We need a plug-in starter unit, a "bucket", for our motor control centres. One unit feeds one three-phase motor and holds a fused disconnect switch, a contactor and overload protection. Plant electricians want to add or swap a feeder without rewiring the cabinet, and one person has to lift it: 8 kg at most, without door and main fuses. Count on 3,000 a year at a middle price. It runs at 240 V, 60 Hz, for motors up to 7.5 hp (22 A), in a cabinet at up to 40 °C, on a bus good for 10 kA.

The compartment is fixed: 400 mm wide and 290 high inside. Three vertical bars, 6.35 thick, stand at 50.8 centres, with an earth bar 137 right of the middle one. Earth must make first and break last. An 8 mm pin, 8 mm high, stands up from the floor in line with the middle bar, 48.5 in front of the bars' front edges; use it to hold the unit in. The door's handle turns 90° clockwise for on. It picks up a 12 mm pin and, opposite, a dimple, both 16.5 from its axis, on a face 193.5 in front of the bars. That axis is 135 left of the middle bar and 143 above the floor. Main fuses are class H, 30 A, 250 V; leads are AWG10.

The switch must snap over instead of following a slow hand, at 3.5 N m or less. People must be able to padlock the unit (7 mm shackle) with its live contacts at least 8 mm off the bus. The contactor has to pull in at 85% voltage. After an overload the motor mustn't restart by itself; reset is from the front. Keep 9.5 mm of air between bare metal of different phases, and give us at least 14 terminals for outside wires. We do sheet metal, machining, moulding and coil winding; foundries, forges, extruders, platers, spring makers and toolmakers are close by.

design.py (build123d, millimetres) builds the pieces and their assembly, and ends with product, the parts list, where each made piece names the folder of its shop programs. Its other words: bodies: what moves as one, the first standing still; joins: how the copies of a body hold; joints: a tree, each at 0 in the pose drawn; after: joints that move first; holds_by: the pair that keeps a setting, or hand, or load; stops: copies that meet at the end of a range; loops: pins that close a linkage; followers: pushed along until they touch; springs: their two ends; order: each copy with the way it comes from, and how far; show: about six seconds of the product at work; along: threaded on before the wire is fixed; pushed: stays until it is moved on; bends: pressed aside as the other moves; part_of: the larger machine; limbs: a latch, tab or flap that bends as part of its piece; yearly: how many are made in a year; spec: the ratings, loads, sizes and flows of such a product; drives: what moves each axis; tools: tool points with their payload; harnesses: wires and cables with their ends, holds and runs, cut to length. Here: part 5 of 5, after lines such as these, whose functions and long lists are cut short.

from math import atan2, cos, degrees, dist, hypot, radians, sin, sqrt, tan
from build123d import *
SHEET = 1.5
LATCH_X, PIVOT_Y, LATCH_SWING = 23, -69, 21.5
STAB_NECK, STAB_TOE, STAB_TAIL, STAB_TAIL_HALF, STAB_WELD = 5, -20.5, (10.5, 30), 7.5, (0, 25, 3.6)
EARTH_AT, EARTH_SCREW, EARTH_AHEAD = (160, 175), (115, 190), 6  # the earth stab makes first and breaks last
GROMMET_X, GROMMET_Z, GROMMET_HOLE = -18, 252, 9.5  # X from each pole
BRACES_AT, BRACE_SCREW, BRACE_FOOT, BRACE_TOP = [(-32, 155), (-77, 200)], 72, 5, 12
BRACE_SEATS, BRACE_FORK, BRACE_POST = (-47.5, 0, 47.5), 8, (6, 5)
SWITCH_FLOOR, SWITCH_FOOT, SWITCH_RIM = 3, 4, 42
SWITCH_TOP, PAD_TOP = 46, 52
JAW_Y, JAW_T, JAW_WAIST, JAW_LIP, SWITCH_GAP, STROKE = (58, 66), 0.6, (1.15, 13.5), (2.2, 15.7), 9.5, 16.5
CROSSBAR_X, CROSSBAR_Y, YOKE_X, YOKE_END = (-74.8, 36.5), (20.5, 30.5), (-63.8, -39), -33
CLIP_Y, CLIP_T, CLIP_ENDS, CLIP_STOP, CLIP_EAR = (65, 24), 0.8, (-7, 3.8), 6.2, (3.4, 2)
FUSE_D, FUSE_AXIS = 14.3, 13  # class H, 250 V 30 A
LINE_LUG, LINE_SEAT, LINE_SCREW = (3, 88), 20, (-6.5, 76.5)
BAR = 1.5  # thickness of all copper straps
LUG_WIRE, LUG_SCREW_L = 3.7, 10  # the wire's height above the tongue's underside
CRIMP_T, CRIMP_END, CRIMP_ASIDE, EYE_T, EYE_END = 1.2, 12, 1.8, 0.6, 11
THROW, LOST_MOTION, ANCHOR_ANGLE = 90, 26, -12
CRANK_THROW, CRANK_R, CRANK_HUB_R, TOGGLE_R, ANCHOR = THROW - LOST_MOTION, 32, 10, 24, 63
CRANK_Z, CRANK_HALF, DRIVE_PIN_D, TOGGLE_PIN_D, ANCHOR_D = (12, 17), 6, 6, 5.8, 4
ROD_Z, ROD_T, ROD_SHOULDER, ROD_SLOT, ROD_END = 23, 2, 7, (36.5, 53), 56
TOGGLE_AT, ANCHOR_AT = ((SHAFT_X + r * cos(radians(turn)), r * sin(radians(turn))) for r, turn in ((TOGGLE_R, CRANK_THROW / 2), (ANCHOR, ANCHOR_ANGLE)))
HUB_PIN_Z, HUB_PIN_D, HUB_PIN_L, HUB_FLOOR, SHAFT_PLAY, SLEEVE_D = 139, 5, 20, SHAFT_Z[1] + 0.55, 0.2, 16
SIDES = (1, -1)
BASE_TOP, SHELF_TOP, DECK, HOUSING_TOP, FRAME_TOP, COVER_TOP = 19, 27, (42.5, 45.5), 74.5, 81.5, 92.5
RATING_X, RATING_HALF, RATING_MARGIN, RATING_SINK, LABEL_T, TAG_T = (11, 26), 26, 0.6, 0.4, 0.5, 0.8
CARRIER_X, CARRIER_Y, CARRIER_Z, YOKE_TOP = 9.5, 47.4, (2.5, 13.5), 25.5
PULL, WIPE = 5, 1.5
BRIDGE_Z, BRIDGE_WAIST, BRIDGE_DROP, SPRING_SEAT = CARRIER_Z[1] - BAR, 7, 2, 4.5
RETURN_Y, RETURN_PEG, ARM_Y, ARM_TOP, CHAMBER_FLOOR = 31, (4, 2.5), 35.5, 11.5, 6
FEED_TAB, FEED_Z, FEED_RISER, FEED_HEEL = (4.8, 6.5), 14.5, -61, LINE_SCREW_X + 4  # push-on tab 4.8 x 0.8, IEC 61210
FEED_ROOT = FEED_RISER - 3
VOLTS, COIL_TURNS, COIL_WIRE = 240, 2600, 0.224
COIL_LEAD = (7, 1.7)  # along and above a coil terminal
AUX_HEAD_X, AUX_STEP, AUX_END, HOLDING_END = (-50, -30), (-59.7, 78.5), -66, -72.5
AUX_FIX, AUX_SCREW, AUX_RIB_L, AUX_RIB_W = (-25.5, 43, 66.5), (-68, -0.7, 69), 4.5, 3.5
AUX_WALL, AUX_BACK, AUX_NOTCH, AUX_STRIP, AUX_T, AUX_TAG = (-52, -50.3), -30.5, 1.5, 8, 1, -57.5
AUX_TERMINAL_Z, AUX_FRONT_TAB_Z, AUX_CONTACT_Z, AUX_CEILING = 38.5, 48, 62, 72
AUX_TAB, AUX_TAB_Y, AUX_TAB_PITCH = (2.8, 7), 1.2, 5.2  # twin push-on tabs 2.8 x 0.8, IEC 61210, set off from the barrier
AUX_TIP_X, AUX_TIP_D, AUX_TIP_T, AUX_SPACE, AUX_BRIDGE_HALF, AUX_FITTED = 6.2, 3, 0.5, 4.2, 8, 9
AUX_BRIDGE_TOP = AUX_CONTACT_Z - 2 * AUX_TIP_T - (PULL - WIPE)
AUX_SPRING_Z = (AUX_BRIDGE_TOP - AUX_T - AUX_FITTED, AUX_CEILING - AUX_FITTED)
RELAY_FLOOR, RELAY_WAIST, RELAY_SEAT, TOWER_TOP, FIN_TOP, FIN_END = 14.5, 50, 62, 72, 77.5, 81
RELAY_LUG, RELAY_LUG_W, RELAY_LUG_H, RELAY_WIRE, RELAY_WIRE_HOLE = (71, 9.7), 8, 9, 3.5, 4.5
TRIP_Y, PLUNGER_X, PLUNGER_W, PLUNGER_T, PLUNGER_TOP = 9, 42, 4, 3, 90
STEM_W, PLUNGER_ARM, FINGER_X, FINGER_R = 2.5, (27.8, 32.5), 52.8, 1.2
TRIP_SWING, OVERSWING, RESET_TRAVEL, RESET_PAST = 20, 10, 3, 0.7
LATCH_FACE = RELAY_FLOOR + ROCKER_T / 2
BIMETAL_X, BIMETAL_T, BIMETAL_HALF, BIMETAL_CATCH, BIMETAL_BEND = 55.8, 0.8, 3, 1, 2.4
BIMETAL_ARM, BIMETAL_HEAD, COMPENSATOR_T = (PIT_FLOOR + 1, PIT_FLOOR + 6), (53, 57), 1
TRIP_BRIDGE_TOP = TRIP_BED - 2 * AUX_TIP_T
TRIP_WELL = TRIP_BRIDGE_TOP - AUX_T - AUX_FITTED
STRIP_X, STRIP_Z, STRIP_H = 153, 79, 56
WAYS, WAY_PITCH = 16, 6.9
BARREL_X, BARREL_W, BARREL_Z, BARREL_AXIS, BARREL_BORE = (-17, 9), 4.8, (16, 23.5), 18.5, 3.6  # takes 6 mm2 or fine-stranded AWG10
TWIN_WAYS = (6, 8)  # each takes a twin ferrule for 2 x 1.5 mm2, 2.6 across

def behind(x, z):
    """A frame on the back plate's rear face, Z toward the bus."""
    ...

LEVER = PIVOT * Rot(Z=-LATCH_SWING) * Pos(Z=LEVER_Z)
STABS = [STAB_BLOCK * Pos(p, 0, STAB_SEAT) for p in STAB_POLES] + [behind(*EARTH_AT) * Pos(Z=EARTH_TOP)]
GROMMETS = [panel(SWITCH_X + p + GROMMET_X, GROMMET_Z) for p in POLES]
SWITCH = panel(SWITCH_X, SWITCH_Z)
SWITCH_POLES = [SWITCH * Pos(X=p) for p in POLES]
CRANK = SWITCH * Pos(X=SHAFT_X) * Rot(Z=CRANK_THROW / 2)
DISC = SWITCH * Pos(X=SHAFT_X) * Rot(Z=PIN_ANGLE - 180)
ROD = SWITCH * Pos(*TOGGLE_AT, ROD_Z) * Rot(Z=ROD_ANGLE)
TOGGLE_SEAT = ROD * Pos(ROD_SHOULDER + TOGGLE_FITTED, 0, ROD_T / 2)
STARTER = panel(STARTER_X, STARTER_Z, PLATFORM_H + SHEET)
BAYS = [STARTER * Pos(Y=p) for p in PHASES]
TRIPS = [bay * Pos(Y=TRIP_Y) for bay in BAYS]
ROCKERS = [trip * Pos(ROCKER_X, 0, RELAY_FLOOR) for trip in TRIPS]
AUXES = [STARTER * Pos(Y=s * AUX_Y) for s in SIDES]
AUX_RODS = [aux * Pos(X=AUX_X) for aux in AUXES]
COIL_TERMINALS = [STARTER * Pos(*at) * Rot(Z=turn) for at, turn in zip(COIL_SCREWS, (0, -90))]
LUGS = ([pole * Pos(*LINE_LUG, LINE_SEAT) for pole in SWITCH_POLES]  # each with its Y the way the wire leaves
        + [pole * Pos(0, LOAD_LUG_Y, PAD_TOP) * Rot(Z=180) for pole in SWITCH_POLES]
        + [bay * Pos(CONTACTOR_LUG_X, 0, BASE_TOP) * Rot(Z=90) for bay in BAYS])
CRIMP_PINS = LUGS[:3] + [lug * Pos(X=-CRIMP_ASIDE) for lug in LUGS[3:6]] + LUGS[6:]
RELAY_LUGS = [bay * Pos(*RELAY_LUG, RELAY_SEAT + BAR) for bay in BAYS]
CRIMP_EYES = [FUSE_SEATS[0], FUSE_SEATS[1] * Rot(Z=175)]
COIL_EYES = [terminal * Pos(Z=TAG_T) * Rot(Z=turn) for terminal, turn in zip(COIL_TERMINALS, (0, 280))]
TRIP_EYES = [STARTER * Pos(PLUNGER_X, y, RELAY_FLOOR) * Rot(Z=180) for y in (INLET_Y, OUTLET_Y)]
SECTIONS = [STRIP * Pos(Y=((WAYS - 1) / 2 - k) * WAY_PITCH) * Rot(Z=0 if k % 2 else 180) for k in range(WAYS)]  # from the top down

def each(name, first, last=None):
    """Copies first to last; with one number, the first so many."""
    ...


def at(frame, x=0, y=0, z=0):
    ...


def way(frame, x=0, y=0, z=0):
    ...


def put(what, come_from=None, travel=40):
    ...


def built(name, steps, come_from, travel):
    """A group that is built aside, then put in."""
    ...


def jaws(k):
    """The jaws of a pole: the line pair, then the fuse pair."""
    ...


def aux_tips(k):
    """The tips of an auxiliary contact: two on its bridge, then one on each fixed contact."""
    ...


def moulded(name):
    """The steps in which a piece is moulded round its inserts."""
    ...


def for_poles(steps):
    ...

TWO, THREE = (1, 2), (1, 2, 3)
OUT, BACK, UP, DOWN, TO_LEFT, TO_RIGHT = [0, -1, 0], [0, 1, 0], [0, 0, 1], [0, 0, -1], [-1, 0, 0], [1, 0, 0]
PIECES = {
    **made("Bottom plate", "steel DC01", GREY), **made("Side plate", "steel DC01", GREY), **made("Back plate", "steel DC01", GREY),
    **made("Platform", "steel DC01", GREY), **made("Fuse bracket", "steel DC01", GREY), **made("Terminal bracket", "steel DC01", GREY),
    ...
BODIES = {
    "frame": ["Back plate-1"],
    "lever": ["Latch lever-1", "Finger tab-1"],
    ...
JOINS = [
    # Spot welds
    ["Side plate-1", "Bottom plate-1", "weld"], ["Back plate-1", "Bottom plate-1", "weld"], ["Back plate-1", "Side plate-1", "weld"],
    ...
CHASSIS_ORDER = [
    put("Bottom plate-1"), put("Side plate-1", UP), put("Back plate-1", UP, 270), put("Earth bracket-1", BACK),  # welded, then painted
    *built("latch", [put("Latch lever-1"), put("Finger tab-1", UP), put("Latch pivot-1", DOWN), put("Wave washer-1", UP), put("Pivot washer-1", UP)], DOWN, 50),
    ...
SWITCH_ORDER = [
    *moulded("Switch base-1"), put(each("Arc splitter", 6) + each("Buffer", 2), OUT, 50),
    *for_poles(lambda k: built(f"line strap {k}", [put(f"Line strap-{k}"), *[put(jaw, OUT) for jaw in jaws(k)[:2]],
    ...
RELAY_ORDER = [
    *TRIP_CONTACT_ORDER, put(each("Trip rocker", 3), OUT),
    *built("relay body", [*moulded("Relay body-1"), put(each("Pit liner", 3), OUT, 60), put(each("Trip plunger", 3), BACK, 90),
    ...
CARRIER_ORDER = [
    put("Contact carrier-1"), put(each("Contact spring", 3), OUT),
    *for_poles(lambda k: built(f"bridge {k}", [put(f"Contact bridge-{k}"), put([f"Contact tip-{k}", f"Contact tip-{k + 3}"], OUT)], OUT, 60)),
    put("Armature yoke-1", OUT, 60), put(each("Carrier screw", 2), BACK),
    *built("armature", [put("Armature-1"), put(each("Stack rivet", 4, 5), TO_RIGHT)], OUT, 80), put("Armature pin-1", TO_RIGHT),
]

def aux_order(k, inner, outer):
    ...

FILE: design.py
STARTER_ORDER = [
    put("Starter plate-1"), *built("contactor base", [*moulded("Contactor base-1"), put(each("Arc quencher", 6), OUT)], OUT, 100),
    *built("carrier", CARRIER_ORDER, OUT, 100), put(each("Feed tab", 3), OUT, 90),
    *for_poles(lambda k: built(f"line contact {k}", [put(f"Line contact-{k}"), put(f"Contact tip-{k + 6}", BACK), put(f"Lug-{k + 6}", TO_LEFT),
                                                     put(f"Crimp pin-{k + 6}", TO_LEFT), put(f"Lug screw-{k + 6}", OUT)], OUT, 90)),
    *for_poles(lambda k: built(f"load contact {k}", [put(f"Load contact-{k}"), put(f"Contact tip-{k + 9}", BACK)], OUT, 90)),
    put(each("Pressure plate", 3), OUT, 90), put(each("Line screw", 3) + each("Contact screw", 3), OUT, 90), put(each("Return spring", 2), OUT, 80),
    *built("housing", moulded("Contactor housing-1"), OUT, 90),
    put(each("Coil terminal", 2), OUT, 60), put(each("Coil eye", 2), OUT, 60), put(each("Coil screw", 2), OUT, 60),
    *built("coil", [put("Bobbin-1"), *[{"put": [layer], "in_place": "wound"} for layer in ("Winding-1", "Coil wrap-1")]], OUT, 60),
    *built("magnet", [put("Magnet core-1"), put(each("Stack rivet", 3), TO_RIGHT), put(each("Shading ring", 2), BACK), put("Magnet pad-1", OUT)], OUT, 50),
    *built("lid", [put("Magnet frame-1"), put(each("Tie nut", 2), OUT), put("Contactor cover-1", OUT), put("Rating plate-1", OUT),
                   put("Cover clip-1", UP, 10), put("Cover clip-2", DOWN, 10)], OUT, 40),
    put(each("Lock washer", 18, 19), BACK), put(each("Tie bolt", 2), BACK, 100),
    *built("auxiliary 1", aux_order(1, DOWN, UP), OUT, 90), *built("auxiliary 2", aux_order(2, UP, DOWN), OUT, 90),
    put(each("Lock washer", 13, 14), OUT), put(each("Aux screw", 2), OUT, 80), put("Pressure plate-4", OUT), put("Holding screw-1", OUT),
    *built("relay", RELAY_ORDER, TO_RIGHT, 50), put(each("Relay screw", 2), BACK),
    *for_poles(lambda k: built(f"heater terminal {k}", [put(f"Heater terminal-{k}"), put(f"Relay lug-{k}", OUT), put(f"Binding screw-{k}", OUT)], OUT, 40)),
    put(each("Heater", 3), OUT, 50), put(each("Lock washer", 10, 12) + each("Load washer", 3), OUT, 50),
    put(each("Heater screw", 3) + each("Load screw", 3), OUT, 50),
    put(each("Tap washer", 3), TO_RIGHT), put(each("Tap screw", 3), TO_RIGHT),
]

STRIP_ORDER = [
    put("Terminal rail-1"),
    *[step for k in range(WAYS, 0, -1) for step in built(f"way {k}", [
        put(f"Terminal section-{k}"), put(f"Terminal barrel-{k}", TO_LEFT), put([f"Terminal screw-{k}", f"Terminal screw-{k + WAYS}"], OUT)], UP, 130)],
    put("Marker strip-1", OUT),
]

ORDER = [
    *CHASSIS_ORDER,
    {"group": "switch", "steps": SWITCH_ORDER}, {"put": ["@switch"], "path": [[0, -100, 0], [20, 0, 0], [0, -100, 0]]}, put(each("Foot screw", 4), OUT, 200),
    put("Fuse insulator-1", DOWN, 30), *built("fuse block", moulded("Fuse block-1"), OUT, 130),
    put(["Holder screw-1", *each("Control clip", 2)], OUT, 130), put(each("Small clip screw", 2), OUT, 130),
    put(each("Crimp eye", 2), OUT, 130), put(each("Fuse washer", 2), OUT, 130), put(each("Fuse screw", 2), OUT, 130), put("Control fuse-1", OUT, 130),
    *built("terminal strip", STRIP_ORDER, OUT, 140), put(each("Rail screw", 2), OUT, 140),
    *built("starter", STARTER_ORDER, OUT, 130), put(each("Lock washer", 15, 17), OUT, 130), put(each("Plate screw", 3), OUT, 130),
    put("Line shield-1", OUT, 140), put(each("Shield screw", 2), OUT, 150),
]


# Wiring
# Supply: 240 V, three-phase, 27 A, from the bus by the stabs. Power: stabs, switch, fuse clips, contactor, heaters, ways 14 to 16, motor.
# Control, 240 V, 0.3 A: L3 behind the main fuse, control fuse, way 1; the remote stop button joins way 1 to way 5, the start button way 5 to way 6;
# the lower auxiliary contact lies across the start button; way 6, coil, three trip contacts, way 8, L2. The upper auxiliary contact is free, on ways 10 to 13.

def spot(x, z, h):
    return [x, -h, z]


def wire_end(copy, by, frame, place, out, row=None, **more):
    return {"on": copy, "by": by, "at": at(frame, *place), "out": way(frame, *out), **({"row": way(frame, *row)} if row else {}), **more}


def on_feed_tab(k):
    return wire_end(f"Feed tab-{k}", f"spade {FEED_TAB[0]}", BAYS[k - 1], (FEED_ROOT, 0, FEED_Z), (-1,), (0, 1))


def on_aux_tabs(copy, k, z):
    """One wire on each of a strip's two tabs; the receptacles are those with the AWG16 barrel."""
    return wire_end(copy, f"spade {AUX_TAB[0]}", AUXES[k - 1], (AUX_TAG, SIDES[k - 1] * AUX_TAB_Y, z + TAG_T / 2), (-1,), (0, 1), pitch=AUX_TAB_PITCH, mm2=1.5)


def in_pin(k):
    return wire_end(f"Crimp pin-{k}", "screw", CRIMP_PINS[k - 1], (0, CRIMP_END - 2, LUG_WIRE), (0, 1))


def in_eye(k, name="Crimp eye", places=CRIMP_EYES):
    return wire_end(f"{name}-{k}", "screw", places[k - 1], (2 - EYE_END, 0, 1.2), (-1,))


def in_way(k, lift=0):
    """The left mouth of a way of the terminal strip. Two wires of one way are crimped into one twin ferrule."""
    turned, by = k % 2, "ferrule" if k in TWIN_WAYS else "screw"
    return wire_end(f"Terminal barrel-{k}", by, SECTIONS[k - 1], (BARREL_X[turned], 0, BARREL_AXIS + lift), (1 if turned else -1,), (0, 0, 1), pitch=3)


def way_z(k):
    return at(SECTIONS[k - 1])[2]


def fork(x, z, h, along):
    return {"at": spot(x, z, h), "along": along}


def dressed(start, length, points, end, cover=None):
    return {"via": [start, length, *[spot(*p) for p in points], end], "dressed": True, **({"cover": cover} if cover else {})}


def line_lead(k, to_brace, to_lug, arch):
    """Arches over into the switch's lug."""
    stab, reach, h = STABS[k - 1], 50, -SHEET - BRACE_TOP - 2.4
    start, x, lug = at(stab)[0], at(GROMMETS[k - 1])[0], at(LUGS[k - 1])[0]
    (x1, z1), (x2, z2) = seats = [(middle + BRACE_SEATS[k - 1], z) for middle, z in BRACES_AT]
    return {"name": f"Line {k}", "after": "Foot screw-1",
            "ends": {"stab": wire_end(f"Stab-{k}", "weld", stab, STAB_WELD, (0, 1)), "lug": in_pin(k)},
            "holds": {f"tie{n}": {"tie": f"Lead brace-{n}", **fork(*seat, h, [x2 - x1, 0, z2 - z1])} for n, seat in zip(TWO, seats)},
            "runs": [dressed("stab", to_brace, [(start, z1 - reach, h)], "tie1"), dressed("tie1", round(dist(*seats)), [], "tie2"),
                     dressed("tie2", to_lug, [(x, z2 + reach / 2, h), (x, GROMMET_Z - 3, -17), (x, GROMMET_Z + arch / 2, 6), (lug, GROMMET_Z + arch, LINE_H)], "lug")],
            "wires": [[f"L{k}", "stab.1", "lug.1", POWER_WIRE, AMPS]]}


POWER_WIRE, RED_WIRE, BLACK_WIRE, TIES = "AWG10 black 600 V", "AWG16 red", "AWG16 black", "white ties"
AMPS, CONTROL_AMPS = 27, 0.3
WAY_H = STRIP_H + BARREL_AXIS
LINE_H = LINE_SEAT + LUG_WIRE
RELAY_H = -at(RELAY_LUGS[0], z=RELAY_WIRE)[1]
RELAY_Z = [at(lug)[2] for lug in RELAY_LUGS]
ACROSS_BAY = [0.93, 0.37, 0]  # the red bundle falls toward the terminal strip

MOTOR_BUNDLE = {
    "ends": {**{f"load{k}": wire_end(f"Relay lug-{k}", "screw", lug, (4, 0, RELAY_WIRE), (1,)) for k, lug in zip(THREE, RELAY_LUGS)},
             "trip": in_eye(2, "Trip eye", TRIP_EYES),
             **{f"way{k}": in_way(k) for k in (14, 15, 16)}},
    "holds": {"r": fork(141.5, 176, 112, DOWN), "s": fork(142, 150, 110, DOWN), "t": fork(126, 114.5, 99, [-0.97, 0.2, -0.14]),
              "u": fork(100, 94, 82, [0, 0.25, -0.97]), "v": fork(100, 58, 76, DOWN)},
    "runs": [dressed("load3", 94, [(159, RELAY_Z[2], RELAY_H), (159, RELAY_Z[2] - 3, 117), (141.5, RELAY_Z[2] - 9, 112)], "r"),
             dressed("load2", 67, [(157.5, RELAY_Z[1], RELAY_H), (157.5, RELAY_Z[1], 118), (141.5, RELAY_Z[1] - 11, 112)], "r"),
             dressed("load1", 69, [(157, RELAY_Z[0], RELAY_H), (157, RELAY_Z[0], 118), (142, RELAY_Z[0] - 11, 111)], "s"),
             dressed("r", 26, [], "s"), dressed("s", 46, [(143.5, 133, 106), (138.5, 120, 102)], "t", TIES),
             dressed("trip", 74, [(145, 159, 96), (145, 134, 97), (138.5, 120, 98)], "t"),
             dressed("t", 41, [(113, 112, 94), (103, 105, 87)], "u"), dressed("u", 37, [(99.5, 76, 78)], "v", TIES),
             dressed("u", 43, [(101, 81, 79), (118, 83, 77)], "way8"),
             *[dressed("v", length, [(100, way_z(k), WAY_H + 1)], f"way{k}") for k, length in ((14, 45), (15, 60), (16, 59))]],
    "wires": [*[[f"T{k}", f"load{k}.1", f"way{13 + k}.1", POWER_WIRE, AMPS] for k in THREE], ["1L2", "trip.1", "way8.1", BLACK_WIRE, CONTROL_AMPS]],
}

CONTROL_BUNDLE = {
    "ends": {"spare1": on_aux_tabs("Aux contact-1", 1, AUX_FRONT_TAB_Z), "spare2": on_aux_tabs("Aux terminal-1", 1, AUX_TERMINAL_Z),
             "hold1": wire_end("Pressure plate-4", "screw", AUXES[1], (HOLDING_END - 0.7, AUX_SCREW[1], AUX_SCREW[2] + 1), (-1,), (0, 1), pitch=3),
             "hold2": on_aux_tabs("Holding terminal-1", 2, AUX_TERMINAL_Z),
             "coil": in_eye(1, "Coil eye", COIL_EYES),
             "line2": on_feed_tab(2), "line3": on_feed_tab(3),
             "fuse": in_eye(1),
             **{f"way{k}": in_way(k) for k in range(5, 14)}},
    "holds": {"b": fork(-26, 197, 120, DOWN), "d": fork(-23.5, 130, 112, [0.25, 0.2, -0.95]),
              "m": fork(3, 112.5, 100, [0.94, 0.34, -0.05]), "n": fork(28, 111.5, 89, ACROSS_BAY), "o": fork(50, 110.5, 80, ACROSS_BAY),
              "p": fork(70, 112, 72.5, ACROSS_BAY), "q": fork(88, 113.5, 66, ACROSS_BAY),
              "e": fork(104, 105, 63, [0.6, 0, -0.8]), "f": fork(104, 80, 60, DOWN), "g": fork(104, 66, 60, DOWN)},
    "runs": [dressed("spare1", 59, [(-23, 236, 126), (-24, 216, 125)], "b"), dressed("spare2", 61, [(-26, 237, 118)], "b"),
             dressed("coil", 55, [(-8, 222, 125), (-23, 218, 123)], "b"),
             dressed("line3", 113, [(-26, 217, 91), (-35, 201, 92), (-35, 175, 96), (-31, 146, 106)], "d"),
             dressed("b", 68, [(-26, 150, 115)], "d", TIES), dressed("line2", 87, [(-22, 194, 92), (-30, 170, 91), (-33, 148, 102)], "d"),
             dressed("hold1", 52, [(-18, 152.3, 147.5), (-22, 141, 122)], "d"),
             dressed("d", 39, [(-19, 114, 108)], "m", TIES), dressed("m", 27, [], "n", TIES), dressed("n", 24, [], "o"),
             dressed("o", 21, [], "p", TIES), dressed("p", 19, [], "q"), dressed("q", 20, [(98, 113.5, 63)], "e", TIES),
             dressed("hold2", 137, [(-15, 151.8, 116), (-14, 150, 95), (13, 139, 93), (13, 133, 74), (-12, 119, 77), (-13, 113, 99)], "m"),
             dressed("fuse", 151, [(58, 129, 73), (46, 123.5, 65), (36, 131, 57), (14, 138, 58), (-3, 119, 66), (-16, 113, 84), (-14, 114, 100)], "d"),
             dressed("e", 26, [(107, 96, 61)], "f"), dressed("f", 14, [], "g"),
             *[dressed("e", length, [(116, way_z(k) - 2, 65)], f"way{k}") for k, length in ((5, 42), (6, 38))],
             dressed("e", 48, [(114, way_z(7), 65)], "way7"),
             *[dressed(hold, length, [(107, way_z(k) + 2.5, 61.5), (118, way_z(k), 67)], f"way{k}")
               for k, hold, length in zip(range(8, 14), "eeffgg", (49, 64, 40, 54, 40, 53))]],
    "wires": [*[[net, end, terminal, RED_WIRE, CONTROL_AMPS] for net, end, terminal in (
        ("2", "hold2.1", "way5.1"), ("3", "coil.1", "way6.1"), ("3", "hold1.1", "way6.1"), ("3", "hold1.2", "way7.1"), ("1L2", "line2.1", "way8.1"),
        ("2", "hold2.2", "way9.1"), ("13", "spare1.1", "way10.1"), ("13", "spare1.2", "way11.1"), ("14", "spare2.1", "way12.1"), ("14", "spare2.2", "way13.1"))],
        ["1L3", "line3.1", "fuse.1", BLACK_WIRE, CONTROL_AMPS]],
}

HARNESSES = [
    *[line_lead(k, *sizes) for k, sizes in zip(THREE, ((88, 115, 4), (91, 117, 4), (93, 123, 7)))],

    {"name": "Earth", "after": "Earth screw-1",  # bonds the earth stab to a bare spot of the painted chassis
     "ends": {"stab": wire_end("Stab-4", "weld", STABS[3], STAB_WELD, (0, 1)),
              "chassis": wire_end("Earth screw-1", "ring M4", behind(*EARTH_SCREW), (), (0, 1), (0, 0, 1))},
     "runs": [dressed("stab", 103, [(EARTH_AT[0], 234, -23), (EARTH_SCREW[0], 234, -6)], "chassis")],
     "wires": [["PE", "stab.1", "chassis.1", "AWG10 green-yellow 600 V"]]},

    {"name": "Fused power", "after": "Plate screw-1",
     "ends": {**{f"fuse{k}": in_pin(k + 3) for k in THREE}, **{f"line{k}": in_pin(k + 6) for k in THREE}},
     "holds": {"a": fork(-50, 41, 62, TO_RIGHT), "b": fork(-18.5, 57, 76, [0, -0.45, 0.89]), "m": fork(-20.5, 103, 95.5, [-0.08, -0.2, 0.98]),
               "c": fork(-24.5, 152, 99, UP), "d": fork(-25, 178, 101, UP)},
     "runs": [dressed("fuse1", 101, [(-131, 47, 56), (-80, 44, 60)], "a"),
              dressed("fuse2", 61, [(-88, 44.5, 57)], "a"),
              dressed("a", 45, [(-25, 40, 68)], "b", TIES),
              dressed("fuse3", 63, [(-43.5, 43, 58), (-19, 42, 69)], "b"),
              dressed("b", 50, [(-18.5, 80, 88)], "m", TIES), dressed("m", 49, [(-22.5, 128, 98)], "c"),
              dressed("c", 26, [(-24.5, 170.5, 100)], "line1"), dressed("c", 26, [], "d"),
              dressed("d", 25, [(-25, 194.5, 101)], "line2"), dressed("d", 49, [(-25, 218.5, 101)], "line3")],
     "wires": [[f"1L{k}", f"fuse{k}.1", f"line{k}.1", POWER_WIRE, AMPS] for k in THREE]},

    {"name": "Motor and control", "after": "Plate screw-1",  # the two bundles meet in the ferrule of way 8
     **{key: MOTOR_BUNDLE[key] | CONTROL_BUNDLE[key] for key in ("ends", "holds")}, **{key: MOTOR_BUNDLE[key] + CONTROL_BUNDLE[key] for key in ("runs", "wires")}},

    {"name": "Fused control", "after": "Rail screw-1",
     "ends": {"fuse": in_eye(2), "way1": in_way(1, 1.5)},
     "runs": [dressed("fuse", 6, [], "way1")],
     "wires": [["1", "fuse.1", "way1.1", RED_WIRE, CONTROL_AMPS]]},

    {"name": "Trip circuit", "after": "Plate screw-1",
     "ends": {"coil": in_eye(2, "Coil eye", COIL_EYES), "trip": in_eye(1, "Trip eye", TRIP_EYES)},
     "runs": [dressed("coil", 77, [(116, 238, 138), (126, 238.5, 127), (138, 239, 112), (138, 240.5, 93)], "trip")],
     "wires": [["4", "coil.1", "trip.1", RED_WIRE, CONTROL_AMPS]]},

    *[{"name": f"Coil lead {k}", "after": "@coil",
       "ends": {"winding": wire_end("Winding-1", "lead", STARTER, place, out), "tag": wire_end(f"Coil terminal-{k}", "solder", COIL_TERMINALS[k - 1], tag, toward)},
       "runs": [["winding", length, "tag"]],
       "wires": [[net, "winding.1", "tag.1", "AWG20 white PTFE", CONTROL_AMPS]]}
      for k, net, length, place, out, tag, toward in (
          (1, "3", 32, (-12.8, 14.8, 50), (-0.6, 0.8), (COIL_LEAD[0], -2.5, COIL_LEAD[1]), (1,)),
          (2, "4", 26, (12.8, 14.8, 61), (0.6, 0.8), (COIL_LEAD[0], -2, COIL_LEAD[1]), (1,)))],
]

product = {
    "name": "Motor control centre bucket, Size 1, 30 A fusible",
    "yearly": 3000,
    "part_of": "motor control centre",
    "pieces": PIECES,
    "bodies": BODIES,
    "joins": JOINS,
    "joints": [
        {"name": "latch", "type": "hinge", "on": "frame", "moves": "lever", "at": at(LEVER), "axis": UP, "range": [0, 2 * LATCH_SWING],
         "holds_by": ["Wave washer-1", "Latch lever-1"]},
        # The disc's quarter turn is the sum of these two: first it takes up its lost motion, then it carries the crank
        {"name": "switch", "type": "hinge", "on": "frame", "moves": "operator", "at": at(CRANK, z=SWITCH_RIM), "axis": BACK, "range": [0, CRANK_THROW]},
        {"name": "lost motion", "type": "hinge", "on": "operator", "moves": "disc", "at": at(DISC, z=HUB_PIN_Z), "axis": BACK, "range": [0, LOST_MOTION],
         "holds_by": ["Hub washer-1", "Disc hub-1"]},
        {"name": "toggle", "type": "hinge", "on": "operator", "moves": "toggle rod", "at": at(ROD, z=ROD_T / 2), "axis": BACK},
        {"name": "toggle seat", "type": "slide", "on": "toggle rod", "moves": "toggle washer", "at": at(TOGGLE_SEAT), "axis": way(ROD, -1),
         "range": [0, ROD_SLOT[1] - ROD_SLOT[0] - ANCHOR_D]},
        {"name": "crossbar", "type": "slide", "on": "frame", "moves": "crossbar", "at": at(SWITCH, sum(YOKE_X) / 2, 0, 6), "axis": UP, "range": [0, STROKE]},
        {"name": "contactor", "type": "slide", "on": "frame", "moves": "carrier", "at": at(STARTER, z=YOKE_TOP), "axis": OUT, "range": [0, PULL]},
        *[{"name": f"wipe {k}", "type": "slide", "on": "carrier", "moves": f"bridge {k}", "at": at(bay, z=BRIDGE_Z), "axis": OUT, "range": [-BRIDGE_DROP, 0]}
          for k, bay in zip(THREE, BAYS)],
        *[joint for k, rod in zip(TWO, AUX_RODS) for joint in (
            {"name": f"auxiliary {k}", "type": "slide", "on": "frame", "moves": f"aux rod {k}", "at": at(rod, z=AUX_BRIDGE_TOP), "axis": OUT, "range": [0, PULL]},
            {"name": f"aux wipe {k}", "type": "slide", "on": f"aux rod {k}", "moves": f"aux bridge {k}", "at": at(rod, z=AUX_BRIDGE_TOP), "axis": OUT,
             "range": [-BRIDGE_DROP, 0]})],
        *[joint for k, trip, rocker in zip(THREE, TRIPS, ROCKERS) for joint in (
            {"name": f"trip {k}", "type": "hinge", "on": "frame", "moves": f"rocker {k}", "at": at(rocker), "axis": DOWN, "range": [-OVERSWING, TRIP_SWING],
             "after": {f"bimetal {k}": BIMETAL_BEND}, "holds_by": [f"Bimetal-{k}", f"Trip rocker-{k}"]},
            {"name": f"reset {k}", "type": "slide", "on": "frame", "moves": f"plunger {k}", "at": at(trip, PLUNGER_X, 0, RELAY_WAIST), "axis": BACK,
             "range": [0, RESET_TRAVEL]},
            {"name": f"trip contact {k}", "type": "slide", "on": "frame", "moves": f"trip bridge {k}", "at": at(trip, PLUNGER_X, 0, TRIP_BRIDGE_TOP),
             "axis": BACK, "range": [0, RESET_TRAVEL]})],
    ],
    "limbs": [{"name": f"bimetal {k}", "of": f"Bimetal-{k}", "box": [[BIMETAL_X - 1, -TRIP_Y - 5, LATCH_FACE - 1], [BIMETAL_X + 2, 4, BIMETAL_HEAD[0] - 1]],
               "at": at(trip, BIMETAL_X + BIMETAL_T / 2, -TRIP_Y, BIMETAL_HEAD[0] - 1), "axis": DOWN, "range": [0, BIMETAL_BEND]} for k, trip in zip(THREE, TRIPS)],
    "stops": [
        *[{"joint": "latch", "at": end, "between": ["Latch lever-1", "Keeper-1"]} for end in (0, 2 * LATCH_SWING)],
        {"joint": "switch", "at": 0, "between": ["Drive pin-1", "Drive cushion-1"]},
        {"joint": "switch", "at": CRANK_THROW, "between": ["Crank-1", "Switch base-1"]},
        *[{"joint": "lost motion", "at": end, "between": ["Disc hub-1", "Hub pin-1"]} for end in (0, LOST_MOTION)],
        {"joint": "crossbar", "at": 0, "between": ["Crossbar-1", "Buffer-1"]},
        {"joint": "crossbar", "at": STROKE, "between": ["Crossbar-1", "Switch base-1"]},
        {"joint": "contactor", "at": 0, "between": ["Contact carrier-1", "Contactor base-1"]},
        {"joint": "contactor", "at": PULL, "between": ["Armature-1", "Magnet core-1"]},
        *for_poles(lambda k: (*[{"joint": f"trip {k}", "at": end, "between": [f"Trip rocker-{k}", "Relay base-1"]} for end in (-OVERSWING, TRIP_SWING)],
                              {"joint": f"reset {k}", "at": 0, "between": [f"Trip plunger-{k}", "Relay body-1"]},
                              {"joint": f"reset {k}", "at": RESET_TRAVEL, "between": [f"Reset button-{k}", "Relay body-1"]})),
    ],
    "loops": [{"between": ["toggle rod", "frame"], "type": "slot", "at": at(SWITCH, *ANCHOR_AT, ROD_Z + ROD_T / 2), "axis": BACK, "along": way(ROD, 1)}],
    "followers": [{"joint": "crossbar", "between": ["Drive cushion-1", "Drive pin-1"], "pushed": True},
                  {"joint": "toggle seat", "between": ["Toggle washer-1", "Anchor pin-1"], "toward": -1},
                  *[{"joint": f"wipe {k}", "between": [f"Contact tip-{k}", f"Contact tip-{k + 6}"], "toward": 1} for k in THREE],
                  *[{"joint": f"auxiliary {k}", "between": [f"Aux rod-{k}", "Contact carrier-1"], "toward": -1} for k in TWO],
                  *[{"joint": f"aux wipe {k}", "between": aux_tips(k)[::2], "toward": 1} for k in TWO],
                  *[{"joint": f"trip {k}", "between": [f"Trip rocker-{k}", f"bimetal {k}", f"Trip plunger-{k}"], "toward": 1} for k in THREE],
                  *[{"joint": f"trip contact {k}", "between": [f"Trip bridge-{k}", f"Trip rocker-{k}", f"Trip plunger-{k}"], "toward": -1} for k in THREE]],
    "bends": [[jaw, f"Moving contact-{k}"] for k in THREE for jaw in jaws(k)],
    "springs": [
        {"copy": "Toggle spring-1", "from": ["toggle rod", at(ROD, ROD_SHOULDER, 0, ROD_T / 2)], "to": ["toggle washer", at(TOGGLE_SEAT)]},
        *[{"copy": f"Return spring-{k}", "from": ["carrier", at(STARTER, 0, s * RETURN_Y, YOKE_TOP)], "to": ["frame", at(STARTER, 0, s * RETURN_Y, DECK[0])]}
          for k, s in zip(TWO, SIDES)],
        *[{"copy": f"Contact spring-{k}", "from": ["carrier", at(bay, z=SPRING_SEAT)], "to": [f"bridge {k}", at(bay, z=BRIDGE_Z)]} for k, bay in zip(THREE, BAYS)],
        *[{"copy": f"Aux spring-{k + 2 * n}", "from": [f"aux rod {k}", at(rod, z=z)], "to": ["frame" if n else f"aux bridge {k}", at(rod, z=z + AUX_FITTED)]}
          for n, z in enumerate(AUX_SPRING_Z) for k, rod in zip(TWO, AUX_RODS)],
        *[{"copy": f"Trip spring-{k}", "from": [f"rocker {k}", at(trip, PLUNGER_X, 0, LATCH_FACE)],
           "to": [f"plunger {k}", at(trip, PLUNGER_X, 0, PLUNGER_ARM[0])]} for k, trip in zip(THREE, TRIPS)],
        *[{"copy": f"Bridge spring-{k}", "from": ["frame", at(trip, PLUNGER_X, 0, TRIP_WELL)],
           "to": [f"trip bridge {k}", at(trip, PLUNGER_X, 0, TRIP_WELL + AUX_FITTED)]} for k, trip in zip(THREE, TRIPS)],
    ],
    # By estimate, at 240 V the magnet pulls 12.8 N across the open gap, 50 N as the contacts touch and 130 N sealed, and at 85 % of it 9.3, 36 and 94 N;
    # the springs oppose it with 6, 29 and 41 N
    "drives": [{"joint": "contactor", "by": ["Magnet core-1", "Armature-1"], "rated": 12, "peak": 130, "speed": 250, "brake": False}],
    "order": ORDER,
    "harnesses": HARNESSES,
    "show": [
        {"move": {"latch": 2 * LATCH_SWING}, "seconds": 1.2},
        {"move": {"lost motion": LOST_MOTION}, "seconds": 0.3},
        {"move": {"switch": CRANK_THROW}, "seconds": 0.9},
        {"move": {"contactor": PULL}, "seconds": 0.5},
        {"move": {f"bimetal {k}": BIMETAL_BEND for k in THREE}, "seconds": 0.5},
        {"move": {"contactor": 0}, "seconds": 0.3},
        {"move": {f"reset {k}": RESET_TRAVEL for k in THREE}, "seconds": 0.3},
        {"move": {f"bimetal {k}": 0 for k in THREE}, "seconds": 0.2},
        {"move": {**{f"reset {k}": 0 for k in THREE}, "lost motion": 0}, "seconds": 0.3},
        {"move": {"switch": 0}, "seconds": 0.6},
        {"move": {"latch": 0}, "seconds": 1},
    ],
    "spec": {
        "grams": 7000,
        "volts": VOLTS, "amps": AMPS, "hz": 60, "ka": 10, "bil_kv": 4, "watts_lost": 30, "cooling": "AN", "ip": "IP00",  # the cabinet and its door enclose it
        "hot": {heater: 140 for heater in each("Heater", 3)},
        "loads": [{"joint": "latch", "newtons": 100}, {"joint": "switch", "newton_metres": 2.9}],
        "mates": [*[[clip, "holder 14x51", at(pole, 0, sum(CLIP_Y) / 2, PAD_TOP + BAR + FUSE_AXIS), UP]
                    for clip, pole in zip(each("Fuse clip", 4, 6), SWITCH_POLES)],
                  ["Control clip-1", "holder 6x32"], *[[stab, "bus bar 6.35 thick"] for stab in each("Stab", 4)]],
        "work": [{"drive": "switch", "by": "hand", "out": "crossbar", "travel": 16, "newtons": 55}],
        "swap": {"pull": OUT, "grip": "Finger tab-1", "release": "latch", "live": False, "tools": True},
    },
}
